**Product**

Open-frame, tethered underwater inspection vehicle (ROV) with a tilting zoom camera and four lamps.

**Who needs it, and why**

- The buyer is an integrator equipping a hydropower utility, which inspects freshwater intake tunnels and a sea outfall.
- Pilots must inspect floors, walls and roofs, often in murky water, and still see ahead while the zoom camera looks elsewhere.

**Volume and price**

- 30 vehicles a year.
- A premium product: reliability comes before price.

**Targets**

- Depth: 400 m.
- Push: 350 N ahead, 200 N sideways, 200 N up or down.
- Hold any pitch or roll for as long as the pilot wants.
- Zoom camera aims from straight down to straight up, and stays put without power.
- Lamps are aimed by hand, without tools.
- Carries a tool weighing 3 kg in water. Trimmed to within 10 N of neutral in fresh and sea water, with or without the tool.
- One flooded thruster, lamp or camera must not stop the vehicle.

**Site and handling**

- Passes a 1,000 × 850 mm hatch with lamps and their arms removed; at most 650 mm high.
- At most 85 kg in air, ready to dive.
- Lifts by either handle (700 N). The tether may pull 2,100 N.

**Must fit**

- Surface supply: 400 V DC, 3 kW continuous.
- Tether: 11 mm diameter, with power and one data pair.
- The integrator's tool skid: four M6 side screws, on faces 584 mm apart and at 440 mm spacing lengthwise.

**Maker**

- A small precision machining and fabrication shop.
- It can pay for one dedicated production tool, no more.
- Service must need only hand tools.

The designer's answer:

**What the brief comes down to**

I size the housings for 500 m, which is 5 MPa, to leave margin over 400 m. The other load cases are the vehicle's own 746 N on one handle, 2,100 N on the tether and 100 N from each thruster. x runs right, y aft and z up from the floor.

**Decisions**

1. **Eight thrusters in two sets.** Four level thrusters splayed 30° with four upright ones would control all six axes, but give only 4 × 100 × cos 30° = 346 N ahead. I keep the level four and incline the upper four at 45°, so that they push along every axis. All eight add up to 546 N ahead. The upper four also pitch the vehicle, so I count on about 410 N balanced, 240 N sideways and 270 N vertically.

2. **Upper ducts inside the float.** Under the float, their jets would strike foam. The upper float therefore has four 166 mm wells, each opened 126 mm wide along its jet.

3. **Almost no righting moment.** A high float over a low weight is steady, but fights every steep attitude. Here buoyancy lies 9 to 17 mm above the mass: 74 kg × 9.81 × 0.017 = 12 N m at most, with a tool's weight taken at the float's underside, against roughly 100 N m from the thrusters. The price is that the vehicle doesn't level itself firmly when power is off.

4. **A welded tube cage.** Plate sides would stand in the way of the level jets. Two 25 mm hoops of 316 tube, 350 mm apart, are joined by eight 20 mm uprights that bow outward. The tubes are sealed, so that their air offsets part of their weight. The hoops' 1.5 mm wall sees 5 × 12.5 / 1.5 = 42 MPa from the sea.

5. **Cross members as mounting rails.** Five channels of 2.5 mm sheet carry most of the equipment. A lower thruster pushes 108 mm above its channel and twists it with 100 × cos 30° × 0.108 = 9.4 N m, and the handles pull on the upper three, so all five are welded to the hoop by web and flanges.

6. **Dry thrusters with their own drivers.** Drivers in the central pod would need 24 motor conductors through its cap. A driver in each thruster needs only supply and data.
   - An ideal open propeller of this size needs 217 W for 100 N; the motor gives 1.0 N m at 3,000 rpm, or 314 W.
   - A face seal takes the sea's pressure, with a greased lip seal behind it.
   - The sea pushes the 10 mm shaft inward with 5 × 78.5 = 393 N. With the propeller's push that makes 493 N on the clamped front 6000 bearing. Makers advise at most about a quarter of its 1.96 kN static rating along the axis, 490 N: 400 m gives 414 N, but 500 m leaves no margin. Its life has to be worked out before release, and a stronger bearing fitted if that falls short.

7. **One pod, two power halves.** All thrusters at their 10 A limit take 3.84 kW, too much for one 2.2 kW converter. Each of two converters feeds four thrusters. Every thruster has its own fuse and data line. The pod's 5.5 mm wall sees 5 × 79.5 / 5.5 = 72 MPa. Each converter lies beside a wet end cap, which is meant to cool it; how warm it gets at full load isn't worked out yet.

8. **Worm drive for the tilt.** A plain gearmotor would need a brake. A single-start worm with a 4.6° lead angle should hold by itself. I allow 3 N m for seals, cables and imbalance. The drive gives 0.25 N m × 50 × 40% = 5 N m, at 20° a second. A clutch slips at 9 N m when the head is knocked.

9. **Three cameras and a sonar.** A fixed camera keeps the forward view. A small pilot camera tilts with the zoom camera. The sonar finds walls in murky water, from a pocket in the upper float under crossed 6 mm guard hoops.

10. **Lamps on ball-and-socket arms.** Each arm has nine friction balls that bend 24° each. A 0.45 kg lamp, 224 mm out, loads the first ball with 1.0 N m in air, and the arm itself adds about 0.2 N m; I expect about 2 N m of friction.

11. **Trim by steel plates.** Thirteen plates of 0.27 kg weigh 3.0 kg in water, which is exactly the tool's allowance. They sit near the middle, above the tool, so changing their number hardly tilts the vehicle. The lower float is 584 mm wide, to suit the tool skid.

12. **Handles and anchor.** A dropped vehicle can crush someone, so either handle has to carry the whole vehicle, 746 N at sea, with lifting gear's factor of four against breaking. 316 breaks at about 515 MPa, which allows 129 MPa on the way from the handle to the uprights.
   - Each 16 × 3 mm handle has a post at mid-span. With 746 N midway along one half, it bends at 746 × 280 × 0.203 / 341 = 124 MPa; a 1.5 mm wall would see 187 MPa. Without the post, 746 N at mid-span would give 746 × 560 / 4 / 341 = 306 MPa, above 316's yield.
   - The middle cross member passes 705 N to the nearer side of the hoop. A flat 2.5 mm tongue, 14 mm long, would see 705 × 14 / 41.7 = 237 MPa there, also above yield. The full channel bends at 705 × 33.5 / 244 = 97 MPa under the handle's foot. The end members' feet stand nearer the hoop.
   - The upper hoop spans 440 mm between its side uprights. If they act as hinges, it sees 705 × 440 / 4 / 614 = 126 MPa; a 1.2 mm wall would see 152 MPa.
   - All this steel adds about 1.1 kg in water, which 5 mm of the upper float's 69 mm lift.
   - The tether's 5 mm lug is welded to both hoop and cross member. Its tab bends at 2,100 × 29.5 / 458 = 135 MPa.

**Making it, at 30 a year**

- Cage: bent, sawn and laser-cut 316, TIG-welded on a modular fixture table. Vents are welded shut last.
- Housings and caps: turned 6061, anodised. At sea, zinc anodes protect the thrusters, the pod and what is screwed to the cage. The lamps, the camera housings and the inertial unit have none of their own, though stainless connectors sit in their aluminium: each needs one before release.
- Clamps, tilt case and cradle: milled. Shafts and worm: turned, with ground journals, seats or seal tracks.
- Ducts: glass-filled PBT, injection-moulded. At 240 a year they earn the one production tool, and their draft and parting line follow from it.
- Propellers: laser-sintered nylon, since two hands would need two moulds.
- Floats: routed foam, painted. Acetal sleeves take the bolts' squeeze.

**Bought**

Motors, bearings, seals, converters, modem, camera modules, sonar, inertial unit, windows, flex arms, worm wheel and connectors. Power, signal and tether connectors don't mate with each other.

**Cables**

They are tied along hoops, uprights, pod and fenders, so that no free run reaches a propeller. The tilting head's two cables hang in a bight beside it. Two acetal fenders reach 455 mm aft of centre, past the plugs and the tether's loop.

**Assembly and service**

1. Weld, leak-test and polish the cage.
2. Build and pressure-test thrusters, pod, tilt unit, cameras and lamps.
3. Fit the thrusters, then the pod, the tilt unit and the fixed camera, through the open bow and stern.
4. Plug in the cables, anchor the tether and bolt on the fenders; then tie the cables, some of them to the fenders.
5. Bolt on floats, skids, handles and sonar.
6. Fit arms and lamps, then trim in a pool.

For service, two screws release each fender once its cable ties are cut. The pod's boards then slide out astern with the connector cap. To take out the whole pod, the upper float comes off first, since it covers the saddles' screws.

**Check against the brief**

| Target | Verdict |
|---|---|
| 400 m | To be tested; housings are to be proved at 7.5 MPa |
| 350 / 200 / 200 N | To be tested; estimate 410 / 240 / 270 N |
| Any attitude | To be tested; 12 N m to overcome, about 100 N m available |
| Camera aim | Travel met: 180°. Clear view missed: beyond about 53° down and 48° up, hoops and floats block its axis, and the vehicle must pitch, which also turns the fixed camera away from the view ahead. Question to the buyer: is that acceptable, or should the head move out in front of the hoops, for a longer vehicle with a heavier bow? With the camera aimed ahead it would then reach at least 540 mm forward of centre and 467 mm aft, 1,007 mm in all: too long to pass the hatch flat |
| Holds without power | To be tested; depends on the worm's friction |
| Lamps by hand | To be tested; friction is an estimate |
| 3 kg tool, within 10 N | To be tested in the pool; one plate changes the trim by 2.3 N. The sea lifts about 74 × 0.025 × 9.81 = 18 N more, which takes eight plates on top of the thirteen drawn; the two studs hold 22 |
| One flooded unit | To be tested; separate fuses or current limits |
| Hatch and height | Met: 870 × 764 mm with the tether's bend restrictor and arm clamps; 587 mm high |
| 85 kg | Met by calculation: 62 kg with light foam. Foam for 500 m adds 9 kg to 47 litres of float, and the cables add about 3 kg, so about 74 kg; 76 kg at sea |
| 700 N handle | To be tested. The vehicle itself weighs up to 76 × 9.81 = 746 N, slightly more than the target. Under that, pulled straight up, handle, cross members and hoop see at most 126 MPa, and 515 / 126 = 4.1 times as much breaks them. The factor of four isn't shown for a slanting pull: hung from one handle, which stands 272 mm off the middle and about as far above the mass, the vehicle tips by about 45° and also pulls sideways with 746 × sin 45° = 528 N. That acts 126 mm above the middle cross member, which could see 528 × 126 / 244 = 273 MPa or more, above yield, if the float didn't steady the handle's feet. The middle cross member must therefore be stiffened under the handles' feet, unless a sum shows that the float carries enough. Before release, each handle is then to be proof-loaded with 1,120 N, one and a half times the weight, both straight up and at that slant, and nothing may stay bent |
| 2,100 N tether | To be tested; 135 MPa in the lug, about 112 MPa in the cross member if it took the whole pull, and the hoop shares it. Both are for a pull straight astern; a slanting one still has to be calculated |
| 3 kW | Tight: about 2.9 kW on the 48 V side, before converter losses; to be tested. Thruster peaks would need 3.9 kW, so the control board caps the eight thrusters' total power: the surface unit never gives more than 3 kW, losses included; the push is to be tested under that cap |
| Tether and tool skid | Met: 11 mm; M6 at 584 × 440 mm |
| Price | Not costed |
| One production tool | Met: the ducts' mould |
| Service with hand tools | To be tested |

Two more weak spots remain. The cameras and lamps make the bow heavy, so the vehicle may float up to 6° off level with the thrusters off. If the pool confirms it, ballast must go astern, and the model has no seat for that yet. The bend restrictor reaches 12 mm past the fenders and can be knocked, so the fenders must grow by more than that.

The model doesn't yet have the changes named above: the extra anodes, the stiffer middle cross member, the longer fenders and the seat for ballast astern. Its camera head isn't in front of the hoops either; that change waits for the buyer's answer.

design.py (build123d, millimetres) builds the pieces and their assembly, and ends with product, the parts list, where each made piece names the folder of its shop programs. Its other words: bodies: what moves as one, the first standing still; joins: how the copies of a body hold; joints: a tree, each at 0 in the pose drawn; couples: gears, screws, belts and cables; cables: drawn only; order: each copy with the way it comes from, and how far; show: about six seconds of the product at work; yearly: how many are made in a year; spec: the ratings, loads, sizes and flows of such a product; drives: what moves each axis; tools: tool points with their payload; balances: it walks, flies, swims or balances. Part 1 of 5:

FILE: design.py
"""Open-frame inspection ROV: eight vectored thrusters, a tilting zoom camera and four lamps on flex arms."""

import math
from functools import cache
from itertools import pairwise

from build123d import *


# ---------------------------------------------------------------- sizes
# x to the right, y aft, z up. Turned sections are lists of (diameter, z).
CORNERS = [(-1, -1), (1, -1), (-1, 1), (1, 1)]
PITCH = {2: 0.4, 2.5: 0.45, 3: 0.5, 4: 0.7, 5: 0.8, 6: 1, 8: 1.25, 10: 1.5, 11.11: 1.27, 16: 2}  # ISO 261 coarse, and 7/16-20 UNF
CLEAR = {2.5: 2.9, 3: 3.4, 4: 4.5, 5: 5.5, 6: 6.6, 8: 9}  # ISO 273 medium
FINE = 1  # pitch of the caps' and bezels' threads
PORT_D, PORT_PITCH, PORT_SPOT, PORT_WALL, PORT_THREAD_L = 11.11, 1.27, 21, 14, 12  # 7/16-20 UNF connector port, its spot face, and its depth through or blind
PORT_RING, PORT_CORD, PORT_GROOVE = 12, 1.5, (15.4, 1.15)  # the O-ring under a port's fitting, and its groove
TETHER_PORT_D, TETHER_PORT_PITCH, TETHER_RING = 15.88, 1.411, 17  # 5/8-18 UNF: the 400 V connector fits nowhere else
CORD, GROOVE_DEPTH, GROOVE_W = 2, 1.6, 2.7  # metric O-ring and its groove
SQUEEZE = CORD - GROOVE_DEPTH
SLIP, PRESS, END_PLAY = 0.06, 0.01, 0.15  # off a spigot, off a pressed bearing's seat, along the tilt unit's shafts
BEARINGS = {"6000": (10, 26, 8), "6902": (15, 28, 7), "6802": (15, 24, 5), "6800": (10, 19, 5), "626": (6, 19, 6)}  # ISO 15
CHROME = 0.05  # a seal's track is ground and drawn this much a side under its size, then hard-chromed to size and polished to Ra 0.2
HEEL_GAP = 0.15  # between a shaft and what backs its lip seal. Seals are (bore, outside, width)

# Skids and floats
SKID_T, SKID_W, SKID_X, SKID_H, SKID_BEND, SKID_SCREW_Z, SKID_BUSH = 6, 32, 180, 60, 10, 41, 8
LOWER_FLOAT_W, LOWER_FLOAT_L, LOWER_FLOAT_H, LOWER_FLOAT_CORNER, LOWER_FLOAT_EDGE = 584, 692, 58, 96, 28
FLOOR_T, FLOOR_INSET, FLOOR_Z = 2, 3, SKID_T + LOWER_FLOAT_H  # the black plate on the lower float
UPPER_FLOAT_W, UPPER_FLOAT_L, UPPER_FLOAT_H, UPPER_FLOAT_CORNER, UPPER_FLOAT_EDGE = 618, 726, 69, 118, 20
WELL_D, WELL_EDGE, JET_D = 166, 8, 126  # the upper ducts' openings, and the way that is cleared along each jet
SLEEVE_D, SLEEVE_L, SLEEVE_FLANGE, SLEEVE_LIP, SLEEVE_POCKET = 18, 55, 36, 4, 38
INSERT_D, INSERT_L, INSERT_THREAD, GLUE_GAP = 12, 25, (6, 14), 0.2
SIDE_SCREW_Y, SIDE_SCREW_Z = 220, 50  # screws that blank the inserts for a tool skid
POST_ACCESS, COLUMN_ACCESS = 30, 38  # holes in the floats, through which the thrusters' and the tilt unit's screws come out

# Trim. Cameras and lamps make the bow heavy, and most on the left: lift is taken away low astern and added high up.
# The plates lie near the middle, over a tool skid's load, so that their number changes the weight and hardly the level
RECESSES, RECESS_CORNER, RECESS_DEPTH = [(50, 205, 146, 210), (12, 281, 456, 58), (120, 140, 240, 80)], 24, 52  # x, y, width, length
VENT_D, VENTS = 20, [(20, 130), (-180, 281), (180, 281)]
TRIM_FLOAT_W, TRIM_FLOAT_L, TRIM_FLOAT_CORNER = 168, 230, 20
TRIM_W, TRIM_L, TRIM_T, TRIM_X, TRIM_Y, TRIM_STACKS, TRIM_STUD_L = 120, 56, 5, 64, 50, (6, 7), 80
CAGE_ANODE_D, CAGE_ANODE_T, CAGE_ANODE_X = 70, 13, (28, 104)  # they protect the aluminium that is screwed to the cage

# Cage. Its tubes are sealed, and lift 2.8 kg at any depth: each has a vent for welding, which is welded shut last and leak-tested
HOOP_D, POST_TUBE, TUBE_WALL, THIN_WALL, WELD_VENT, VENT_SHARE, VENT_RUN = 25, 20, 1.5, 1.2, 3, 4, 24
UPPER_HOOP_X, UPPER_HOOP_Y, UPPER_HOOP_R, HOOP_INSET, CAGE_H = 318, 372, 120, 22, 350
LOWER_HOOP_X, LOWER_HOOP_Y, LOWER_HOOP_R = UPPER_HOOP_X - HOOP_INSET, UPPER_HOOP_Y - HOOP_INSET, UPPER_HOOP_R - HOOP_INSET
LOWER_HOOP_Z = FLOOR_Z + FLOOR_T + HOOP_D / 2
UPPER_HOOP_Z = LOWER_HOOP_Z + CAGE_H
UPPER_FLOAT_Z = UPPER_HOOP_Z + HOOP_D / 2
TOP_Z = UPPER_FLOAT_Z + UPPER_FLOAT_H
BOW, KNEE_LOW, KNEE_HIGH, KNEE_R, UPRIGHT_SHORT = 20, 135, 380, 40, 8.5
END_UPRIGHT_X, SIDE_UPRIGHT_Y = 188, 220
SIDE_X, END_Y = UPPER_HOOP_X + BOW, UPPER_HOOP_Y + BOW
FENDER_X, FENDER_Y, FENDER_W, FENDER_T, FENDER_HEEL = 50, 425, 30, 15, 3  # two fenders guard the pod's plugs and the tether
FENDER_LUG_W, FENDER_LUG_T, FENDER_SCREW_AT = 18, 3, 26
RAIL_Z, RAIL_SHORT = 300, 4
MEMBER_W, MEMBER_H, MEMBER_T, LIGHTENING_D = 56, 14, 2.5, 30  # cross members
UPPER_MEMBER_Y, LOWER_MEMBER_Y, COPE_L, WELD_GAP = 280, 216, 5, 0.05
DECK_Z, CEILING_Z = FLOOR_Z + FLOOR_T + MEMBER_H, UPPER_FLOAT_Z - MEMBER_H
LOWER_BOLT_X, UPPER_BOLT_X, DECK_TIE_X, TIE_HOLE, TIE_HOLE_PITCH = 150, 180, 116, 6, 22
HANDLE_X, HANDLE_D, HANDLE_WALL, HANDLE_Z, HANDLE_BEND, HANDLE_POST_SHORT, DRAIN_D = 272, 16, 3, 553, 32, 3, 4
FOOT_D, FOOT_FLANGE, FOOT_LIP, FOOT_SOCKET, FOOT_THREAD = 20, 25, 3, 36, (8, 16)
SONAR_D, SONAR_H, SONAR_FOOT_D, SONAR_FOOT, SONAR_PORT_X = 56, 57, 62, 22, -14
GUARD_ROD, GUARD_R, GUARD_LEG, GUARD_T, GUARD_W, GUARD_L, GUARD_SCREW_Y, SONAR_HOLE = 6, 47, 21, 3, 84, 100, 41, 24
ANCHOR_T, ANCHOR_W, ANCHOR_END_W, ANCHOR_SHOULDER, LUG_HOLE, LUG_SLOT, GRIP_STUD, TETHER_Z, TETHER_D = 5, 110, 50, 22, 16.5, 12, 28, 108, 11  # tether anchor

# Thruster: z runs from the tube's nose end toward the propeller
LOWER_DUCT, LOWER_SPLAY, LOWER_POST_AT = (252, 122, 188), 30, 87
UPPER_DUCT, UPPER_SPLAY, UPPER_RISE, UPPER_POST_AT = (142, 176, 470), 45, 45, 64
BODY_D, BODY_BORE, BODY_L, STATOR_D, STATOR_Z, STATOR_L, AIRGAP_D = 64, 56, 134, 52, 66, 36, 30
CAP_THREAD_L, CAP_RELIEF, CAP_SPIGOT, CAP_GROOVES = 8, 2.5, 24, (14, 19)
NOSE_L, NOSE_FLOOR, NOSE_HOLLOW, NOSE_PORT_Z, NOSE_PORT_R, PLUG_LEAN = 36, -24, 40, -12.5, 30, 18
NOSE_PILOT, NOSE_SCREW_Z, NOSE_SCREW_SINK, TEST_SCREW_R, TEST_SEAL_T = 58, 4.5, 0.3, 13, 1
PLATE_Z, PLATE_T, PLATE_RECESS, PLATE_SCREW_R, PLATE_NIP, WALL_END, LIP_BORE = 40, 8, (44, 3), 17, 0.05, 58, 22
DRIVER_D, DRIVER_SCREW_R, BOARD_T = 54, 24.5, 1.6
PHASE_SLOT_AT, PHASE_SLOT, BOARD_SLOT = (0, 19.5), (15, 10), (14, 7)  # they pass the motor's MR30 plug
TAIL_BEARING_Z, NECK_D, NECK_Z, NECK_END, NECK_SCREW_R, DUCT_EYE = 136, 38, 152, 168, 14.5, 20.5
WAVE_ROOM, WAVE_FREE, WAVE_T = 1.5, 1.9, 0.3  # the washer that preloads the bearings
SHAFT_D, FRONT_SEAT_D, TRACK_D, ROTOR_BORE, PROP_SEAT_D, SHAFT_END = 10, 9.99, 9.97 - 2 * CHROME, 12, 9, 216
SHAFT_SEAL, FACE_SEAT, FACE_HEAD = (SHAFT_D, 17, 5), (11, 21, 6), (SHAFT_D, 19, 15)  # the face seal's seat lies in an EN 12756 recess, 17 and 21
DUCT_Z, DUCT_L, DUCT_D, DUCT_BORE, DUCT_WALL, DUCT_HUB_D, DUCT_FLANGE, STRUTS, STRUT_T = 195, 62, 140, 119, 4, 44, 4, 4, 3.6
PROP_D, PROP_PITCH, PROP_Z, PROP_L, BLADES, DRIVE_PIN_Z = 116, 85, 175, 28, 4, 177.5
BLADE_ROWS = [(12, 22, 5.5), (28, 34, 4.5), (44, 43, 3.4), (60, 47, 2.4)]  # radius, chord, thickness
POST_T, POST_W, POST_WALL, POST_HOLE_X, POST_HOLE_SHIFT, LEG_WINDOW_W, LEG_FOOT = 24, 34, 6, 9, 5, 20, 18
LUG_W, LUG_OUT, PINCH_OUT, SLIT, RING_BLEND = 24, 15, 8.5, 2, 8

# Electronics pod: z runs aft from the tube's middle
POD_Y, POD_Z, POD_D, POD_BORE, POD_L = 140, 328, 170, 150, 320
POD_WAIST, POD_COLLAR, POD_RAMP, POD_SHOULDER_D, POD_SHOULDER_W = 159, 31, 14, 173, 2
POD_FLANGE, POD_SPIGOT, POD_FLOOR, POD_SCREW_R, POD_SCREWS = 14, 22, 6, 80, 6
POD_CORD, POD_GROOVES, POD_GROOVE_DEPTH, POD_GROOVE_W = 3.53, (4, 12), 2.85, 4.2
OUTER_PORT_R, INNER_PORT_R, FRONT_PORT, TETHER_PORT_AT, CAP_PIN, CAP_PIN_IN = 55, 28, (30, 25), (0, 56), (3, 20), 8
SADDLE_T, SADDLE_W, SADDLE_WALL, SADDLE_HOLE_X, SADDLE_SLIT, SADDLE_LUG_W = 20, 124, 12, 48, 6, 36
BAR_W, BAR_H, BAR_L, BAR_CAP_X, BAR_PLATE_X, BAR_LAP, PAD_ROOM, PAD_T = 110, 16, 30, 40, 49, 12, 1.5, 2
CHASSIS_W, CHASSIS_L, CHASSIS_T, SPACER_L, WIRE_HOLE, WIRE_HOLES = 128, 270, 6, 6, 14, [(-14, 202), (14, 202)]  # 400 V has a hole to itself
GUIDE_D, GUIDE_L, GUIDE_H, GUIDE_BACK, GUIDE_RAIL, GUIDE_RUNG, GUIDE_SEAT = 147.4, 250, 80, 60, 10, 12, 68.5
CONTROL_W, CONTROL_L, CONTROL_AT, POWER_W, POWER_L, POWER_AT, BOARD_EDGE = 110, 100, (0, 76), 56, 110, (31, 117), 4.5
BRICK, BRICK_Y, MODEM, MODEM_AT = (40, 111, 11), 36, (64, 46, 16), (0, 159)
TERMINAL_BLOCK, TERMINAL_PITCH, FEED_HOLE, BRICK_INPUT, BRICK_OUTPUT = (14, 22, 9), 10, 4.8, (-12, 9), (12, 0)

# The inertial unit holds the compass. It stands on the floor, 250 from the pod's heavy currents and 220 from any thruster's motor
IMU_Y, IMU_D, IMU_H, IMU_FOOT, IMU_SCREW_Y, IMU_PORT_R, IMU_PORT_Z = -60, 44, 40, (20, 80, 4), 30, 19, 22

# Tilt unit: the case's z runs along the tilt axis from its back, x aft, y up
TILT_Y, TILT_Z, TILT_DOWN, TILT_SWING = -234, 256, 52, 90
MODULE, TEETH, WORM_D, WORM_L, WHEEL_W, BACKLASH = 0.8, 50, 10, 18, 7, 0.1
WORM_X, WORM_LEAD = (MODULE * TEETH + WORM_D) / 2, math.pi * MODULE
CASE_T, CASE_R, CASE_DROP, CASE_BORE, CASE_FLOOR, SENSOR_Z, SENSOR_H, SENSOR_BORE = 48, 32, 42, 46, 17, 3, 6, 21
MOUNT_RELIEF, WIRE_WAY_HOLE, MOUNT_PIN, MOUNT_PIN_IN = (34, 5), (4, 30), (3, 14), 5
WORM_BORE, WORM_RELIEF, WORM_TOP, MOUNT_D, MOUNT_L, MOUNT_IN, MOTOR_D, MOTOR_L, MOTOR_SCREW_R = 20, 15, 16, 38, 16, 10, 32, 80, 13
WIRE_SLOT_W, WIRE_SLOT_END, WIRE_SLOT_Z, WIRE_WAY = 8, (13, -13), 7, (15, 13)
COVER_T, COVER_Z, COVER_SCREW_R, COVER_GROOVE_Z, LEDGE_RELIEF = 4, 36, 28, 41, (20, 0.35)
TILT_SEAL, INNER_TILT_SEAL, SUPPORT_T = (14, 22, 4), (14, 20, 3), 2
STOP_R, STOP_SLOT_W, STOP_SLOT_DEPTH, STOP_PIN = 20, 5.5, 2.5, (5, 18)
TILT_SHAFT_D, TILT_END_D, TILT_END_L, LIP_LEAD, HUB_X, HUB_DROP, CRADLE_GAP = 15, 12, 15, 1.7, 8, 19, 1
KEY_W, KEY_L, KEY_SEAT, KEYWAY_TOP = 4, 10, 3.5, 7.8  # DIN 6885 A 4 x 4 x 10
CLUTCH_D, CLUTCH_SEAT, CLUTCH_FLATS, CLUTCH_FLANGE, CLUTCH_PLATE_T, CLUTCH_NUT = 36, 18, 15.6, 3, 1.5, (24, 4)
DISC_SPRING, DISC_FITTED = (18.3, 35.5, 2), 2.5  # DIN 2093 A 35.5: 2.8 high when free, 2.7 kN as fitted
MAGNET, COLUMN_ROUND, WIRE_NOTCH_RUN = (6, 3), 64, 6
COLUMN_D, COLUMN_BORE, COLUMN_FLANGE, COLUMN_SCREW, COLUMN_FOOT, COLUMN_PORT_Z, COLUMN_PORT_R = 42, 36, 6, 18.5, (7, 12), 22, 18
COLUMN_L, COLUMN_RING = TILT_Z - CASE_DROP - DECK_Z, 43
CASE_BACK_X = -CASE_T - COVER_T

# Cameras: z runs toward the window
ZOOM_X, ZOOM_D, ZOOM_BORE, ZOOM_HEAD_D, ZOOM_REAR, ZOOM_FRONT, ZOOM_CAP_L, ZOOM_PORT_R = 56, 80, 72, 94, -118, 155, 27, 38
ZOOM_BEZEL_D, ZOOM_BEZEL_L, ZOOM_LIP, ZOOM_THREAD, ZOOM_WINDOW, ZOOM_FLATS = 108, 37, 12, 92, (80, 14), 12
BEZEL_NOTCHES, BEZEL_NOTCH = 4, (3, 1.5)  # in the zoom bezel's rim: width and depth
ZOOM_BLOCK, ZOOM_BLOCK_Z, TRAY_T, TRAY_W, TRAY_TAB, TRAY_SCREW = (46, 48, 80), 80, 3, 36, 19, (11, -12)
LENS_D, LENS_L, STEADY_L, CAP_POCKET_D, CAP_POCKET_R, ZOOM_CAP_FLOOR = 42, 6, 8.8, 20, 20, 6
ZOOM_BELLY_D, ZOOM_BELLY = 84, (114, 64)  # the head is hollowed out behind its window
PILOT_AT, PILOT_D, PILOT_HEAD_D, PILOT_L = (10, 88, 55), 50, 56, 110
HORN_T, ZOOM_HORN, PILOT_HORN, WEB_T, WEB_RELIEF = 5, (100, 160), (258, 322), 22, 0.1
BAND_W, BAND_T, BAND_BITE, ZOOM_BANDS, PILOT_BANDS = 12, 0.6, 0.03, (30, -50), (18, -30)  # DIN 3017 band
CAMERA_AT, CAMERA_HEAD_D, CAMERA_L = (-85, -350, 262), 112, 135
# Ports: thread, height of the ring, window diameter and thickness, bore behind it
CAMERA_PORT, PILOT_PORT, LAMP_PORT = (100, 16, 80, 14, 56), (50, 7, 43, 8, 36), (70, 7, 64, 10, 58)
CAMERA_SEAT, CAMERA_SCREW_R, PILOT_SEAT, PILOT_SCREW_R = -78, 23.5, -42, 14.5

# Lamps and their arms
LAMP_D, LAMP_BODY_D, LAMP_NECK_D, LAMP_TAIL_D, LAMP_L, LAMP_FLOOR, LAMP_STUD_Z, LAMP_STUD_R, LAMP_WAY = 76, 66, 40, 24, 78, -24.5, -44, 18, 7
LED_PAD_T, LED_PAD_ROOM, DRIVER_POCKET, DRIVER_POCKET_R = 0.5, 0.4, (8, 2.5), 9.7  # the thermal pad under the board, and the room for its driver
LED_RINGS, REFLECTOR_SCREW_R, REFLECTOR_CONE, REFLECTOR_HOLE = [(7.5, 3, 20), (18, 9, 0)], 25.5, 10, 5.5  # radius, count, first angle
ARM_Z, BLOCK_L, BLOCK_H, BLOCK_HEEL, BLOCK_WINDOW_X, BLOCK_WINDOW_W = (356, 168), 44, 36, 4, 27, 6
BALL_D, SEGMENT_PITCH, SEGMENT_D, BASE_L, END_L, BASE_STUD, END_STUD, BEND_LIMIT, TWIST_LIMIT = 26, 22, 33, 17, 30, 11, 8, 24, 20
END_D, END_SCREW_Z = 22, 17
# Each arm as it is set: side, height, the clamp's swing forward, the bends of its nine balls, the lamp's twist
ARMS = [
    (-1, ARM_Z[0], 0, [(5, -11), (5, -1), (4, 4), (2, 5), (1, 6), (0, 7), (-1, 9), (-1, 15), (-2, 20)], -91),
    (1, ARM_Z[0], 25, [(1, 20), (7, 19), (17, 11), (20, 3), (14, 3), (-4, 8), (-15, 13), (-14, 15), (-13, 15)], 71),
    (-1, ARM_Z[1], 0, [(10, -11), (7, 1), (4, 3), (2, 0), (0, -2), (-2, -3), (-4, -4), (-6, -6), (-8, -9)], -121),
    (1, ARM_Z[1], 40, [(-14, 13), (-18, -2), (-13, -5), (-4, -3), (5, -5), (11, -9), (15, -9), (19, -1), (17, 8)], 68),
]

# Cables, and where the boards' sockets stand
CABLE_D, PLUG_END, STUD_L, TURN_Y, OVER_Y = 8, 52, 11, 391, 400
TETHER_PLUG_END, SPLICE, SPLICE_Z, INLINE, INLINE_Z = 66, (26, 70), 225, (22, 80), (292, 205)  # splices: diameter and length
DRIVER_INLET, DRIVER_PHASES, PHASE_PITCH = (0, 18), (0, 2), 3.5
POWER_OUTLETS, POWER_INLET, POWER_LINK = [(x, -38) for x in (15, 5, -5, -15)], (4, 42), (-19, 38)
MODULE_SOCKET, MODULE_SOCKET_AT = (7, 5, 3), (3, 6)
CONTROL_OUTLETS = [(x, -36) for x in (42, 20, 7, -7, -21, -36)]
CONTROL_FEEDS, CONTROL_MODEM, CONTROL_IMU, CONTROL_DEPTH = [(-20, 43), (20, 43)], (0, 22), (38, 42), (-38, 42)


# ---------------------------------------------------------------- helpers
CUT, ON_BASE = Mode.SUBTRACT, (Align.CENTER, Align.CENTER, Align.MIN)
X, Y, Z = Vector(1, 0, 0), Vector(0, 1, 0), Vector(0, 0, 1)
FLIP = Rot(180, 0, 0)


def sin(degrees):
    return math.sin(math.radians(degrees))


def cos(degrees):
    return math.cos(math.radians(degrees))


def polar(radius, angle):
    return radius * cos(angle), radius * sin(angle)


def circle_of(radius, count, first=0):
    return [polar(radius, first + 360 * k / count) for k in range(count)]


def frame(origin, z, x=None):
    return Location(Plane(origin, x_dir=x, z_dir=z))


def point(place, x=0, y=0, z=0):
    return (place * Pos(x, y, z)).position


def way(place, x=0, y=0, z=0):
    return point(place, x, y, z) - place.position


def seen_from(place, others):
    """Where other places lie in the plan of this one."""
    return [tuple((place.inverse() * other).position)[:2] for other in others]


def cham(size):
    return "chamfer", size


def rnd(radius):
    return "round", radius


def outline(corners):
    """A face through corners (x, y); cham() or rnd() as a third entry breaks that corner."""
    spots, pieces = [Vector(c[0], c[1]) for c in corners], []
    for k, corner in enumerate(corners):
        here = spots[k]
        if len(corner) == 2:
            pieces.append([here])
            continue
        kind, size = corner[2]
        back, on = (spots[k - 1] - here).normalized(), (spots[(k + 1) % len(spots)] - here).normalized()
        half = back.get_angle(on) / 2
        run = size if kind == "chamfer" else size * cos(half) / sin(half)
        crown = [here + (back + on).normalized() * (size / sin(half) - size)] if kind == "round" else []
        pieces.append([here + back * run, *crown, here + on * run])
    edges = []
    for piece, following in zip(pieces, pieces[1:] + pieces[:1]):
        if len(piece) > 1:
            edges.append(Edge.make_three_point_arc(*piece) if len(piece) == 3 else Edge.make_line(*piece))
        if (following[0] - piece[-1]).length > 1e-6:
            edges.append(Edge.make_line(piece[-1], following[0]))
    face = Face(Wire(edges))
    return face if face.normal_at().Z > 0 else -face


def half_section(corners):
    """The face that is revolved about Z, from corners (diameter, z)."""
    return Plane.XZ * outline([(d / 2, *rest) for d, *rest in corners])


def belt(circles, grow=0):
    """The face inside a belt round circles (x, y, radius), given anticlockwise."""
    normals = []
    for (xa, ya, ra), (xb, yb, rb) in zip(circles, circles[1:] + circles[:1]):
        lean = math.acos(max(-1, min(1, round((ra - rb) / math.hypot(xb - xa, yb - ya), 9))))
        normals.append(math.degrees(math.atan2(yb - ya, xb - xa) - lean))
    arcs = []
    for k, (x, y, radius) in enumerate(circles):
        sweep_angle = (normals[k] - normals[k - 1]) % 360
        arcs.append([Vector(x, y) + Vector(polar(radius + grow, normals[k - 1] + sweep_angle * t)) for t in (0, 0.5, 1)])
    lines = [Edge.make_line(a[2], b[0]) for a, b in zip(arcs, arcs[1:] + arcs[:1]) if (a[2] - b[0]).length > 1e-4]
    return Face(Wire([*(Edge.make_three_point_arc(*a) for a in arcs), *lines]))


def tube_section(path, d, wall=0):
    """A tube's or rod's section at the start of its path."""
    rings = [Wire.make_circle(r, Plane(path @ 0, z_dir=path % 0)) for r in (d / 2, d / 2 - wall)]
    return Face(rings[0], rings[1:] if wall else [])


def drilled(d, depth):
    """The room of a blind hole below z = 0, with the drill's point."""
    return Solid.revolve(half_section([(0, 0), (d, 0), (d, -depth), (0, -depth - 0.18 * d)]), 360, Axis.Z)


def tapped(d, depth):
    """The room of a blind tapped hole below z = 0; the core is drilled two pitches deeper."""
    core, floor = round(d - PITCH[d], 2), -depth - 2 * PITCH[d]
    return Solid.revolve(half_section([(0, 0), (d, 0), (d, -depth), (core, -depth), (core, floor), (0, floor - 0.18 * core)]), 360, Axis.Z)


def countersunk(d, depth):
    """The room of an ISO 10642 screw below z = 0."""
    head, hole = 2.24 * d, CLEAR[d]
    return Solid.revolve(half_section([(0, 0), (head, 0), (hole, (hole - head) / 2), (hole, -depth), (0, -depth)]), 360, Axis.Z)


def side_port(depth):
    """The room of a connector port in a round wall: spot face at z = 0, thread below it."""
    return Solid.revolve(half_section([(0, 6), (PORT_SPOT, 6), (PORT_SPOT, 0), (PORT_D, 0), (PORT_D, -depth), (0, -depth)]), 360, Axis.Z)


def groove(d, root, start, end):
    return [(d, start), (root, start), (root, end), (d, end)]


def cap_mouth(bore, z, inward):
    """A tube's end for a screwed cap, from the face inward: thread, relief, lead-in to the seal bore."""
    thread, relief_end = bore + 2, CAP_THREAD_L + CAP_RELIEF
    rows = [(thread, 0), (thread, CAP_THREAD_L), (thread + 0.4, CAP_THREAD_L), (thread + 0.4, relief_end), (bore + 1, relief_end), (bore, relief_end + 1.5)]
    return [(d, z + inward * s) for d, s in rows]


def cap_spigot(bore, z, inward):
    """The cap's side of that joint, from its shoulder inward: relief, thread, two O-ring grooves."""
    thread, seat = bore + 2, bore - SLIP
    rows = [(thread - 1.6, 0), (thread - 1.6, CAP_RELIEF), (thread, CAP_RELIEF), (thread, CAP_THREAD_L, cham(0.7)), (seat, CAP_THREAD_L)]
    for start in CAP_GROOVES:
        rows += groove(seat, bore - 2 * GROOVE_DEPTH, start, start + GROOVE_W)
    return [(d, z + inward * s, *rest) for d, s, *rest in rows]


def window_seat(window_d, thickness, z):
    """A window's pocket below z, with the O-ring groove that seals on its ground edge."""
    bore, start = window_d + 0.2, z - (thickness - GROOVE_W) / 2
    return [(bore, z - 0.3, cham(0.5)), *groove(bore, window_d + 2 * GROOVE_DEPTH, start, start - GROOVE_W), (bore, z - thickness)]


def port_mouth(port):
    """A housing's front, from its face at z = 0 inward: the ring's thread, relief and the window's pocket."""
    thread, ring_h, window_d, thickness, bore = port
    relief = -ring_h + 2.2
    return [(thread, 0), (thread, relief), (thread + 0.4, relief), (thread + 0.4, -ring_h - 0.3),
            *window_seat(window_d, thickness, -ring_h), (bore, -ring_h - thickness, cham(0.3))]


# ---------------------------------------------------------------- places
def thruster_frames(sx, sy, upper):
    """A thruster's place (x toward its plug) and its post's (y toward the foot)."""
    if upper:
        inboard = Vector(-sx * sin(UPPER_SPLAY), -sy * cos(UPPER_SPLAY), 0)
        axis, foot = inboard * cos(UPPER_RISE) + Z * sin(UPPER_RISE), Z * cos(UPPER_RISE) - inboard * sin(UPPER_RISE)
        plug, (x, y, z), post_at = Vector(-sx * sy * cos(UPPER_SPLAY), sin(UPPER_SPLAY), 0), UPPER_DUCT, UPPER_POST_AT
    else:
        axis, foot = Vector(sx * sin(LOWER_SPLAY), -sy * cos(LOWER_SPLAY), 0), -Z
        plug = Vector(sx * cos(LOWER_SPLAY), sy * sin(LOWER_SPLAY), 0) * sin(PLUG_LEAN) - Z * cos(PLUG_LEAN)
        (x, y, z), post_at = LOWER_DUCT, LOWER_POST_AT
    origin = Vector(sx * x, sy * y, z) - axis * DUCT_Z
    return frame(origin, axis, plug), frame(origin + axis * post_at, axis, foot.cross(axis))


def arm_frames(side, z, swing, bends, twist):
    """An arm's clamp block, the piece that sits on each of its balls, and its lamp."""
    outward = Vector(side * cos(swing), -sin(swing), 0)
    block = frame((side * SIDE_X, -SIDE_UPRIGHT_Y, z), Z, outward)
    ball, links = frame(point(block, BLOCK_L + BASE_L), outward, Z), []
    for about_x, about_y in bends:
        links.append(ball * Rot(about_x, about_y, 0))
        ball = links[-1] * Pos(0, 0, SEGMENT_PITCH)
    links[-1] *= Rot(0, 0, twist)
    lamp = links[-1] * frame((-LAMP_STUD_Z, 0, END_L + LAMP_STUD_R), X, -Z)
    return block, links, lamp


THRUSTERS, POSTS = zip(*(thruster_frames(sx, sy, upper) for upper in (False, True) for sx, sy in CORNERS))
RIGHT_HANDED, LEFT_HANDED = (0, 3, 5, 6), (1, 2, 4, 7)
BLOCKS, LINKS, LAMPS = zip(*(arm_frames(*arm) for arm in ARMS))
UPRIGHTS = [*(frame((sx * SIDE_X, sy * SIDE_UPRIGHT_Y, 0), Z, X * sx) for sx, sy in CORNERS),
            *(frame((sx * END_UPRIGHT_X, sy * END_Y, 0), Z, Y * sy) for sx, sy in CORNERS)]
STERN_HOOPS = [(LOWER_HOOP_Y, LOWER_HOOP_Z), (UPPER_HOOP_Y, UPPER_HOOP_Z)]
FENDERS = [frame((s * FENDER_X, 0, 0), X, Y) for s in (-1, 1)]
FENDER_LUGS = [frame((s * (FENDER_X + FENDER_T / 2), y + FENDER_SCREW_AT, z), X * s, Y) for s in (-1, 1) for y, z in STERN_HOOPS]
HALF_TURNS = [Rot(0, 0, 0), Rot(0, 0, 180)]
LOWER_MEMBERS = [turn * Pos(0, -LOWER_MEMBER_Y, DECK_Z) * FLIP for turn in HALF_TURNS]
END_MEMBERS = [turn * Pos(0, UPPER_MEMBER_Y, CEILING_Z) for turn in HALF_TURNS[::-1]]
MIDDLE_MEMBER = Pos(0, 0, CEILING_Z)
POD = frame((0, POD_Y, POD_Z), Y, -X)
REAR_CAP, FRONT_CAP = POD * Pos(0, 0, POD_L / 2), POD * Pos(0, 0, -POD_L / 2) * Rot(0, 180, 0)
BAR = REAR_CAP * Pos(0, 0, -POD_FLOOR - BAR_L)
FRONT_BAR = FRONT_CAP * Pos(0, 0, -POD_FLOOR - PAD_ROOM - BAR_L)
CHASSIS = BAR * frame((0, -BAR_H / 2 - CHASSIS_T, BAR_LAP), Y, X)  # its y runs forward
SADDLES = [frame((0, y, POD_Z), Y, -X) for y in (0, UPPER_MEMBER_Y)]
CASE = frame((CASE_BACK_X, TILT_Y, TILT_Z), X, Y)
WHEEL = CASE * Rot(0, 0, TILT_DOWN)
DRIVE = CASE * frame((WORM_X, 0, CASE_T / 2), Y, -X)  # on the worm's axis, level with the wheel's
WORM = DRIVE * Rot(0, 0, -TILT_DOWN * TEETH)
MOUNT = DRIVE * Pos(0, 0, MOUNT_IN - CASE_DROP - MOUNT_L)
COLUMN = DRIVE * Pos(0, 0, -CASE_DROP - COLUMN_L) * Rot(0, 0, 180)
CRADLE = Pos(0, TILT_Y, TILT_Z) * Rot(90 + TILT_DOWN, 0, 0)
ZOOM, PILOT = CRADLE * Pos(ZOOM_X, 0, 0), CRADLE * Pos(PILOT_AT)
CAMERA = frame(CAMERA_AT, -Y, X)
HANGER = frame((CAMERA_AT[0], -UPPER_MEMBER_Y, CAMERA_AT[2]), -Y, X)
GUARD = Pos(0, -UPPER_MEMBER_Y, TOP_Z)
ANCHOR = Pos(0, LOWER_HOOP_Y - HOOP_D / 2, FLOOR_Z + FLOOR_T)
IMU = Pos(0, IMU_Y, FLOOR_Z + FLOOR_T)
GRIP = frame((0, ANCHOR.position.Y, TETHER_Z), Y, X)

LOWER_LEG, HANGER_LEG, SADDLE_LEG = LOWER_DUCT[2] - DECK_Z, CEILING_Z - CAMERA_AT[2], CEILING_Z - POD_Z
UPPER_LEG = (CEILING_Z - POSTS[4].position.Z) / cos(UPPER_RISE)

# Holes, in the coordinates of the piece that has them; z points out of the hole
LOWER_POST_HOLES = [frame((s * POST_HOLE_X, LOWER_LEG, 0), Y) for s in (-1, 1)]
UPPER_POST_HOLES = [frame((s * POST_HOLE_X, UPPER_LEG - POST_HOLE_SHIFT, POST_HOLE_SHIFT), (0, cos(UPPER_RISE), sin(UPPER_RISE))) for s in (-1, 1)]
HANGER_HOLES = [frame((s * POST_HOLE_X, HANGER_LEG, 0), Y) for s in (-1, 1)]
SADDLE_HOLES = [frame((s * SADDLE_HOLE_X, SADDLE_LEG, 0), Y) for s in (-1, 1)]
POST_PINCH = frame((LUG_W / 2, -BODY_D / 2 - POST_WALL - PINCH_OUT, 0), X)
SADDLE_PINCH = frame((SADDLE_LUG_W / 2, -POD_D / 2 - SADDLE_WALL - PINCH_OUT, 0), X)
NOSE_HOLES = [Rot(0, 0, angle) * frame((BODY_D / 2, 0, NOSE_SCREW_Z), X) for angle in (60, 180, 300)]
NOSE_SCREWS, NOSE_TAPS = ([hole * Pos(0, 0, -depth) for hole in NOSE_HOLES] for depth in (NOSE_SCREW_SINK, (BODY_D - NOSE_PILOT) / 2))
NOSE_SINK_D = 2.24 * 3 + 2 * NOSE_SCREW_SINK  # the heads lie below the round wall
TEST_PORT = Pos(*polar(TEST_SCREW_R, 120), -NOSE_L) * FLIP
END_SCREW = frame((-END_D / 2, 0, END_SCREW_Z), -X)
NOSE_PORT = frame((NOSE_PORT_R, 0, NOSE_PORT_Z), X)
ZOOM_PORT = frame((0, -ZOOM_PORT_R, ZOOM_REAR - ZOOM_CAP_L / 2), -Y)
COLUMN_PORT = frame((COLUMN_PORT_R, 0, COLUMN_PORT_Z), X)
IMU_PORT, IMU_HOLES = frame((-IMU_PORT_R, 0, IMU_PORT_Z), -X), circle_of(IMU_SCREW_Y, 2, 90)
SONAR_PORT = frame((SONAR_PORT_X, 0, -SONAR_FOOT), -Z)
DRIVER_HOLES = circle_of(DRIVER_SCREW_R, 2)
PLATE_HOLES = circle_of(PLATE_SCREW_R, 3, 30)
NECK_HOLES = circle_of(NECK_SCREW_R, 3)
POD_HOLES = circle_of(POD_SCREW_R, POD_SCREWS)
POD_ENDS, JACK_HOLES, CAP_PIN_AT = [Pos(0, 0, POD_L / 2), Rot(0, 180, 0) * Pos(0, 0, POD_L / 2)], circle_of(POD_SCREW_R, 2, 30), (0, POD_SCREW_R)
# The connector cap's 48 V ports: four left thrusters, four right ones, the lamps. Then its signal ports: zoom, pilot, camera, tilt, sonar, inertial unit
POD_PORT_PLAN = [*((r, angle if side < 0 else 180 - angle) for side in (-1, 1) for r, angle in ((OUTER_PORT_R, -15), (OUTER_PORT_R, -45), (INNER_PORT_R, -30), (OUTER_PORT_R, -75))),
                 (OUTER_PORT_R, 15), (INNER_PORT_R, 150), (OUTER_PORT_R, 135), (INNER_PORT_R, 30), (OUTER_PORT_R, 165), (OUTER_PORT_R, 45), (INNER_PORT_R, 90)]
POD_PORTS = [polar(*port) for port in POD_PORT_PLAN]
THRUSTER_PORT_NOS, LAMP_PORT_NO, OTHER_PORT_NOS = [range(4), range(4, 8)], 8, range(9, 15)
FRONT_PORTS = [(s * FRONT_PORT[0], FRONT_PORT[1]) for s in (1, -1)]
POD_ANODES = [(x, -y) for x, y in FRONT_PORTS]
BAR_CAP_HOLES = circle_of(BAR_CAP_X, 2)
BAR_PLATE_HOLES = [(s * BAR_PLATE_X, BAR_LAP / 2) for s in (-1, 1)]
COVER_HOLES = circle_of(COVER_SCREW_R, 4, 45)
COLUMN_HOLES = [(sx * COLUMN_SCREW, sy * COLUMN_SCREW) for sx, sy in CORNERS]
COLUMN_FOOT_HOLES = [(sx * COLUMN_FOOT[0], sy * COLUMN_FOOT[1]) for sx, sy in CORNERS]
MOTOR_HOLES = circle_of(MOTOR_SCREW_R, 2)
LED_PLACES = [spot for ring in LED_RINGS for spot in circle_of(*ring)]
REFLECTOR_HOLES = circle_of(REFLECTOR_SCREW_R, 3, 20)
TRAY_TAB_HOLES = [(s * TRAY_SCREW[0], TRAY_SCREW[1]) for s in (-1, 1)]
TRAY_BLOCK_HOLES = [(0, ZOOM_BLOCK_Z + s * 25) for s in (-1, 1)]
TRAY_Z, TRAY_Y = ZOOM_REAR + CAP_SPIGOT, -ZOOM_BLOCK[1] / 2
GUARD_HOLES, GUARD_LEGS = circle_of(GUARD_SCREW_Y, 2, 90), circle_of(GUARD_R, 4, 45)
CONTROL_HOLES = [(sx * (CONTROL_W / 2 - BOARD_EDGE), sy * (CONTROL_L / 2 - BOARD_EDGE)) for sx, sy in CORNERS]
POWER_HOLES = [(sx * (POWER_W / 2 - BOARD_EDGE), sy * (POWER_L / 2 - BOARD_EDGE)) for sx, sy in CORNERS]
UNIT_EAR = 3  # thickness of the ears by which the pod's bought units are screwed down


def ear_holes(unit):
    return [(0, s * (unit[1] / 2 + 4)) for s in (-1, 1)]


# What the chassis carries, in its coordinates
CONTROL = Pos(*CONTROL_AT, CHASSIS_T + SPACER_L)
POWERS = [Pos(s * POWER_AT[0], POWER_AT[1], -SPACER_L) * Rot(0, 180, 0) for s in (-1, 1)]
BRICKS = [Pos(0, y, 0) * Rot(0, 180, turn) for y, turn in ((BRICK_Y, 90), (CHASSIS_L - BRICK_Y, -90))]  # each beside the cap that cools it
MODEM_PLACE = Pos(*MODEM_AT, CHASSIS_T)
BOARD_SEATS = [CONTROL * Pos(h) for h in CONTROL_HOLES] + [board * Pos(h) for board in POWERS for h in POWER_HOLES]
UNIT_SEATS = [place * Pos(h) for place, unit in ((BRICKS[0], BRICK), (BRICKS[1], BRICK), (MODEM_PLACE, MODEM)) for h in ear_holes(unit)]
EARTH_SEAT = Pos(-28, BAR_LAP + 7, CHASSIS_T) * Rot(0, 0, -90)
CHASSIS_TAPS = seen_from(Pos(), [*BOARD_SEATS, *UNIT_SEATS, EARTH_SEAT])
GUIDES = [POD * Rot(0, turn, 0) for turn in (0, 180)]
GUIDE_PLATE_Y = -(BAR_H + CHASSIS_T) / 2
GUIDE_SEATS = [frame((GUIDE_SEAT, GUIDE_PLATE_Y, k * (GUIDE_L - GUIDE_RUNG) / 2), X) for k in (-1, 0, 1)]
GUIDE_TAPS = [CHASSIS.inverse() * guide * seat * Pos(0, 0, CHASSIS_W / 2 - GUIDE_SEAT) for guide in GUIDES for seat in GUIDE_SEATS]
CHASSIS_BAR_HOLES = seen_from(CHASSIS, [bar * Pos(x, 0, z) for bar in (BAR, FRONT_BAR) for x, z in BAR_PLATE_HOLES])

# Where the cross members are bolted, in the vehicle's coordinates; z points through the web
POST_FEET = [post * hole for k, post in enumerate(POSTS) for hole in (LOWER_POST_HOLES if k < 4 else UPPER_POST_HOLES)]
HANGER_FEET = [HANGER * hole for hole in HANGER_HOLES]
SADDLE_FEET = [saddle * hole for saddle in SADDLES for hole in SADDLE_HOLES]
COLUMN_FEET = [COLUMN * Pos(h) * FLIP for h in COLUMN_FOOT_HOLES]
FLOAT_BOLTS = [*(Pos(sx * LOWER_BOLT_X, sy * LOWER_MEMBER_Y, DECK_Z) * FLIP for sx, sy in CORNERS), *(Pos(s * UPPER_BOLT_X, 0, CEILING_Z) for s in (-1, 1))]
HANDLE_FEET = [Pos(sx * HANDLE_X, sy * UPPER_MEMBER_Y, CEILING_Z) for sx, sy in (*CORNERS, (-1, 0), (1, 0))]
ANODE_STUDS = [Pos(x, LOWER_MEMBER_Y, DECK_Z) for x in CAGE_ANODE_X]
TRIM_SEATS = [Pos(s * TRIM_X, TRIM_Y, FLOOR_Z) for s in (-1, 1)]
SKID_SEATS = [frame((sx * SKID_X, sy * LOWER_FLOAT_L / 2, SKID_SCREW_Z), Y * sy) for sx, sy in CORNERS]
SIDE_SEATS = [frame((sx * LOWER_FLOAT_W / 2, sy * SIDE_SCREW_Y, SIDE_SCREW_Z), X * sx) for sx, sy in CORNERS]
IMU_SEATS = [IMU * Pos(x, y, -FLOOR_T) for x, y in IMU_HOLES]
LOWER_SEATS = SKID_SEATS + SIDE_SEATS + TRIM_SEATS + IMU_SEATS
GUARD_SEATS = [GUARD * Pos(h) for h in GUARD_HOLES]
POCKET_FLOOR = MEMBER_T + SLEEVE_L - SLEEVE_LIP  # from the web's inner face


# ---------------------------------------------------------------- cage
def hoop_half(half_w, half_l, radius, wall):
    """A hoop's right half, open at the bow's and stern's middle, with a vent in its inner side."""
    with BuildPart() as hoop:
        with BuildLine() as path:
            FilletPolyline((0, -half_l), (half_w, -half_l), (half_w, half_l), (0, half_l), radius=radius)
        sweep(tube_section(path.wire(), HOOP_D, wall), path.wire())
        with Locations(frame((half_w, -half_l / VENT_SHARE, 0), -X)):
            Cylinder(WELD_VENT / 2, HOOP_D, align=ON_BASE, mode=CUT)
    return hoop.part


def make_upper_hoop():
    return hoop_half(UPPER_HOOP_X, UPPER_HOOP_Y, UPPER_HOOP_R, TUBE_WALL)


def make_lower_hoop():
    return hoop_half(LOWER_HOOP_X, LOWER_HOOP_Y, LOWER_HOOP_R, TUBE_WALL)


def upright_path():
    """The centre line in x, z: from short of the lower hoop's centre over both knees to short of the upper's."""
    low, high = Vector(-BOW - HOOP_INSET, 0, LOWER_HOOP_Z), Vector(-BOW, 0, UPPER_HOOP_Z)
    knees = [Vector(0, 0, KNEE_LOW), Vector(0, 0, KNEE_HIGH)]
    return [low + (knees[0] - low).normalized() * UPRIGHT_SHORT, *knees, high + (knees[1] - high).normalized() * UPRIGHT_SHORT]


UPRIGHT_COPES = [(-BOW - HOOP_INSET, 0, LOWER_HOOP_Z), (-BOW, 0, UPPER_HOOP_Z)]
UPRIGHT_VENT = frame(upright_path()[0] + (upright_path()[1] - upright_path()[0]).normalized() * VENT_RUN + Y * POST_TUBE / 2, Y)


def make_upright():
    with BuildPart() as upright:
        with BuildLine() as path:
            FilletPolyline(*upright_path(), radius=KNEE_R)
        sweep(tube_section(path.wire(), POST_TUBE, THIN_WALL), path.wire())
        with Locations(*(frame(centre, Y) for centre in UPRIGHT_COPES)):
            Cylinder(HOOP_D / 2, 2 * POST_TUBE, mode=CUT)
        with Locations(UPRIGHT_VENT):
            Hole(WELD_VENT / 2, POST_TUBE / 2)
    return upright.part


def fender_plan():
    (low_y, low_z), (high_y, high_z) = ((y + FENDER_HEEL, z) for y, z in STERN_HOOPS)
    half, outer = FENDER_W / 2, FENDER_Y + FENDER_W
    with BuildSketch() as plan:
        add(outline([(low_y, low_z - half), (outer, low_z - half, rnd(2 * FENDER_W)), (outer, high_z + half, rnd(2 * FENDER_W)), (high_y, high_z + half),
                     (high_y, high_z - half), (FENDER_Y, high_z - half, rnd(FENDER_W)), (FENDER_Y, low_z + half, rnd(FENDER_W)), (low_y, low_z + half)]))
        with Locations(*STERN_HOOPS):
            Circle(HOOP_D / 2, mode=CUT)
    return plan.sketch


FENDER_HOLES = seen_from(FENDERS[0], FENDER_LUGS[:2])


def make_fender():
    """Its ends sit on the hoops, which take a blow. Two screws let it off, so that the pod and the rear thrusters come out astern."""
    with BuildPart() as fender:
        extrude(fender_plan(), FENDER_T / 2, both=True)
        with Locations(*FENDER_HOLES):
            Hole(CLEAR[6] / 2)
    return fender.part


def make_fender_lug():
    with BuildPart() as lug:
        with BuildSketch():
            SlotCenterPoint((-FENDER_SCREW_AT / 2, 0), (0, 0), FENDER_LUG_W)
            with Locations((-FENDER_SCREW_AT, 0)):
                Circle(HOOP_D / 2, mode=CUT)
        extrude(amount=FENDER_LUG_T)
        Hole(CLEAR[6] / 2)
    return lug.part


def make_side_rail():
    with BuildPart() as rail:
        with BuildSketch(Plane.YZ):
            Circle(POST_TUBE / 2)
            Circle(POST_TUBE / 2 - THIN_WALL, mode=CUT)
        extrude(amount=SIDE_UPRIGHT_Y - RAIL_SHORT, both=True)
        with GridLocations(2 * SIDE_UPRIGHT_Y, 0, 2, 1):
            Cylinder(POST_TUBE / 2, 2 * POST_TUBE, mode=CUT)
        with Locations((0, 0, POST_TUBE / 2)):
            Hole(WELD_VENT / 2, POST_TUBE / 2)
    return rail.part


def member_section():
    """A channel, open toward its float."""
    w, t = MEMBER_W / 2, MEMBER_T
    return Plane.YZ * outline([(-w, MEMBER_H), (-w, 0, rnd(2 * t)), (w, 0, rnd(2 * t)), (w, MEMBER_H),
                               (w - t, MEMBER_H), (w - t, t, rnd(t)), (t - w, t, rnd(t)), (t - w, MEMBER_H)])


def member(hoop_x, holes):
    """A cross member between a hoop's straight sides. Thrusters twist the lower ones and the handles pull on the upper ones,
    so web and flanges are coped to the hoop and welded to it. holes: {diameter: places}."""
    with BuildPart() as channel:
        extrude(member_section(), hoop_x - HOOP_D / 2 + COPE_L, both=True)
        with Locations(*(frame((s * hoop_x, 0, COPE_Z), Y) for s in (-1, 1))):
            Cylinder(HOOP_D / 2, 2 * MEMBER_W, mode=CUT)
        for d, places in holes.items():
            with Locations(*places):
                Hole(d / 2, 2 * MEMBER_T)
    return channel.part


COPE_Z = DECK_Z - LOWER_HOOP_Z  # from a web's outer face to its hoop's centre, the same below and above
LOWER_MEMBER_HOLES = {CLEAR[6]: seen_from(LOWER_MEMBERS[0], POST_FEET[:4]), CLEAR[5]: seen_from(LOWER_MEMBERS[0], COLUMN_FEET),
                      CLEAR[8]: seen_from(LOWER_MEMBERS[1], FLOAT_BOLTS[2:4] + ANODE_STUDS), LIGHTENING_D: [(x, 0) for x in (-68, 25, 65)],
                      TIE_HOLE: [(DECK_TIE_X + s * TIE_HOLE_PITCH / 2, 0) for s in (-1, 1)]}
END_MEMBER_HOLES = {CLEAR[6]: seen_from(END_MEMBERS[0], POST_FEET[8:12] + HANGER_FEET), SONAR_HOLE: [(-SONAR_PORT_X, 0)],
                    CLEAR[8]: seen_from(END_MEMBERS[1], SADDLE_FEET[2:] + HANDLE_FEET[2:4]), LIGHTENING_D: [(s * x, 0) for s in (-1, 1) for x in (124, 164, 204)]}
MIDDLE_MEMBER_HOLES = {CLEAR[8]: seen_from(MIDDLE_MEMBER, SADDLE_FEET[:2] + FLOAT_BOLTS[4:] + HANDLE_FEET[4:]),
                       LIGHTENING_D: [(0, 0), *((s * x, 0) for s in (-1, 1) for x in (92, 132, 228))]}


def make_lower_member():
    return member(LOWER_HOOP_X, LOWER_MEMBER_HOLES)


def make_end_member():
    """Like the others, but coped to the upper hoop's corners."""
    inset, centre_x, centre_y = HOOP_D / 2 - COPE_L, UPPER_HOOP_X - UPPER_HOOP_R, UPPER_HOOP_Y - UPPER_HOOP_R - UPPER_MEMBER_Y
    corner = Solid.revolve(Face(Wire.make_circle(HOOP_D / 2 + WELD_GAP, Plane((UPPER_HOOP_R, 0, 0), z_dir=Y))), 120, Axis.Z)
    with BuildPart() as channel:
        extrude(member_section(), UPPER_HOOP_X, both=True)
        with BuildSketch(Plane.XY.offset(-MEMBER_T)):
            with Locations((0, -UPPER_MEMBER_Y)):
                RectangleRounded(2 * (UPPER_HOOP_X - inset), 2 * (UPPER_HOOP_Y - inset), UPPER_HOOP_R - inset)
        extrude(amount=2 * MEMBER_H, mode=Mode.INTERSECT)
        for side, start in ((1, -30), (-1, 90)):
            add(Pos(side * centre_x, centre_y, COPE_Z) * Rot(0, 0, start) * corner, mode=CUT)
        for d, places in END_MEMBER_HOLES.items():
            with Locations(*places):
                Hole(d / 2, 2 * MEMBER_T)
    return channel.part


def make_middle_member():
    return member(UPPER_HOOP_X, MIDDLE_MEMBER_HOLES)


ANCHOR_REACH, ANCHOR_RISE = ANCHOR.position.Y - LOWER_MEMBER_Y - MEMBER_W / 2, TETHER_Z - ANCHOR.position.Z
ANCHOR_TOP = ANCHOR_RISE + ANCHOR_END_W / 2
ANCHOR_LEG = [(ANCHOR_W / 2, -ANCHOR_SHOULDER), (ANCHOR_END_W / 2, -ANCHOR_REACH)]
ANCHOR_TAB = [(ANCHOR_W / 2, ANCHOR_SHOULDER), (ANCHOR_END_W / 2, ANCHOR_TOP, rnd(15))]


def both_sides(corners):
    return [*corners, *((-x, *rest) for x, *rest in corners[::-1])]


def make_tether_lug():
    """Its tab is welded to the lower hoop's stern and its leg to the cross member, so that both share the pull.
    The tether, with its plug and nut on, is laid in through the slot; the grip's stud then slides into the hole."""
    t, root = ANCHOR_T, (ANCHOR_W / 2, 0)
    side = outline([(-ANCHOR_REACH, 0), (0, 0, rnd(2 * t)), (0, ANCHOR_TOP), (-t, ANCHOR_TOP), (-t, t, rnd(t)), (-ANCHOR_REACH, t)])
    with BuildPart() as lug:
        extrude(Plane.YZ * side, ANCHOR_W / 2, both=True)
        extrude(outline(both_sides([root, *ANCHOR_LEG])), ANCHOR_TOP, dir=Z, mode=Mode.INTERSECT)
        extrude(Plane.XZ * outline(both_sides([root, *ANCHOR_TAB])), ANCHOR_REACH, dir=-Y, mode=Mode.INTERSECT)
        with Locations(frame((0, 0, ANCHOR_RISE), Y)):
            Hole(LUG_HOLE / 2, 2 * t)
        with Locations((0, 0, ANCHOR_RISE)):
            Box(LUG_SLOT, 4 * t, ANCHOR_END_W, align=ON_BASE, mode=CUT)
    return lug.part


# ---------------------------------------------------------------- floats and what stands on them
POST_MIDDLES = [tuple((a.position + b.position) / 2)[:2] for a, b in zip(POST_FEET[::2], POST_FEET[1::2])]
LOWER_ACCESS, UPPER_ACCESS = {POST_ACCESS: POST_MIDDLES[:4], COLUMN_ACCESS: seen_from(Pos(), [COLUMN]), VENT_D: VENTS}, POST_MIDDLES[4:]


def stern_recess():
    with BuildSketch(Plane.XY.offset(SKID_T)) as recess:
        for x, y, width, length in RECESSES:
            with Locations((x, y)):
                RectangleRounded(width, length, RECESS_CORNER)
    return recess.sketch


def make_lower_float():
    with BuildPart() as slab:
        with BuildSketch(Plane.XY.offset(SKID_T)):
            RectangleRounded(LOWER_FLOAT_W, LOWER_FLOAT_L, LOWER_FLOAT_CORNER)
        extrude(amount=LOWER_FLOAT_H)
        fillet(slab.edges().group_by(Axis.Z)[0], LOWER_FLOAT_EDGE)
        with Locations(*(bolt * Pos(0, 0, POCKET_FLOOR) for bolt in FLOAT_BOLTS[:4])):
            Cylinder(SLEEVE_POCKET / 2, LOWER_FLOAT_H, align=ON_BASE, mode=CUT)
            Hole((SLEEVE_D + GLUE_GAP) / 2, LOWER_FLOAT_H)
        extrude(stern_recess(), RECESS_DEPTH, dir=Z, mode=CUT)
        for d, places in LOWER_ACCESS.items():
            with Locations(*places):
                Hole(d / 2, FLOOR_Z)
        with Locations(*LOWER_SEATS):
            Cylinder((INSERT_D + GLUE_GAP) / 2, 2 * INSERT_L, mode=CUT)
    return slab.part


FLOOR_HOLES = {SLEEVE_D + 0.5: seen_from(Pos(), FLOAT_BOLTS[:4]), CLEAR[6]: seen_from(Pos(), TRIM_SEATS + IMU_SEATS), **LOWER_ACCESS}


def make_floor_plate():
    """Keeps the cage and the cables off the foam."""
    with BuildPart() as plate:
        with BuildSketch():
            RectangleRounded(LOWER_FLOAT_W, LOWER_FLOAT_L, LOWER_FLOAT_CORNER)
            offset(amount=-FLOOR_INSET)
        extrude(amount=FLOOR_T)
        for d, places in FLOOR_HOLES.items():
            with Locations(*places):
                Hole(d / 2)
    return plate.part


WELLS = [(sx * UPPER_DUCT[0], sy * UPPER_DUCT[1]) for sx, sy in CORNERS]
JETS = [thruster * Pos(0, 0, DUCT_Z) for thruster in THRUSTERS[4:]]


def make_upper_float():
    with BuildPart() as slab:
        with BuildSketch(Plane.XY.offset(UPPER_FLOAT_Z)):
            RectangleRounded(UPPER_FLOAT_W, UPPER_FLOAT_L, UPPER_FLOAT_CORNER)
            with Locations(*WELLS):
                Circle(WELL_D / 2, mode=CUT)
        extrude(amount=UPPER_FLOAT_H)
        fillet(slab.faces().sort_by(Axis.Z)[-1].outer_wire().edges(), UPPER_FLOAT_EDGE)
        fillet([e for well in slab.faces().sort_by(Axis.Z)[-1].inner_wires() for e in well.edges()], WELL_EDGE)
        with Locations(*JETS):
            Cylinder(JET_D / 2, 2 * JET_D, mode=CUT)
        with Locations(*(bolt * Pos(0, 0, POCKET_FLOOR) for bolt in FLOAT_BOLTS[4:])):
            Cylinder(SLEEVE_POCKET / 2, UPPER_FLOAT_H, align=ON_BASE, mode=CUT)
            Hole((SLEEVE_D + GLUE_GAP) / 2, UPPER_FLOAT_H)
        with Locations(*HANDLE_FEET):
            Hole((FOOT_D + 0.5) / 2)
        with Locations(*UPPER_ACCESS):
            Hole(POST_ACCESS / 2, TOP_Z)
        with Locations(GUARD):
            Hole((SONAR_FOOT_D + 0.5) / 2, SONAR_FOOT)
            with Locations((SONAR_PORT_X, 0)):
                Hole(SONAR_HOLE / 2)
        with Locations(*GUARD_SEATS):
            Hole((INSERT_D + GLUE_GAP) / 2, INSERT_L)
    return slab.part


TRIM_FLOAT_Z, TRIM_FLOAT_TOP, TRIM_CHANNEL = SLEEVE_LIP - SLEEVE_L, MEMBER_H - 1, MEMBER_W + 1


def make_trim_float():
    """Hangs on one of the upper float's bolts; the cross member lies in its channel and keeps it from turning."""
    with BuildPart() as block:
        with BuildSketch(Plane.XY.offset(TRIM_FLOAT_Z)):
            RectangleRounded(TRIM_FLOAT_W, TRIM_FLOAT_L, TRIM_FLOAT_CORNER)
            Circle((SLEEVE_D + GLUE_GAP) / 2, mode=CUT)
        extrude(amount=TRIM_FLOAT_TOP - TRIM_FLOAT_Z)
        Box(TRIM_FLOAT_W, TRIM_CHANNEL, MEMBER_H, align=ON_BASE, mode=CUT)
    return block.part


def make_trim_plate():
    with BuildPart() as plate:
        with BuildSketch():
            RectangleRounded(TRIM_W, TRIM_L, 6)
            Circle(CLEAR[6] / 2, mode=CUT)
        extrude(amount=TRIM_T)
    return plate.part


def make_float_sleeve():
    """Takes the bolt's squeeze off the foam."""
    lip = SLEEVE_L - SLEEVE_LIP
    with BuildPart() as sleeve:
        revolve(half_section([(CLEAR[8], 0), (SLEEVE_D, 0, cham(1)), (SLEEVE_D, lip), (SLEEVE_FLANGE, lip),
                              (SLEEVE_FLANGE, SLEEVE_L, cham(0.5)), (CLEAR[8], SLEEVE_L)]), Axis.Z)
    return sleeve.part


def make_float_insert():
    """Bonded into the foam; two grooves key the resin."""
    with BuildPart() as insert:
        revolve(half_section([(0, 0), (INSERT_D, 0, cham(0.3)), *groove(INSERT_D, 10, -6, -9), *groove(INSERT_D, 10, -15, -18),
                              (INSERT_D, -INSERT_L, cham(1)), (0, -INSERT_L)]), Axis.Z)
        add(tapped(*INSERT_THREAD), mode=CUT)
    return insert.part
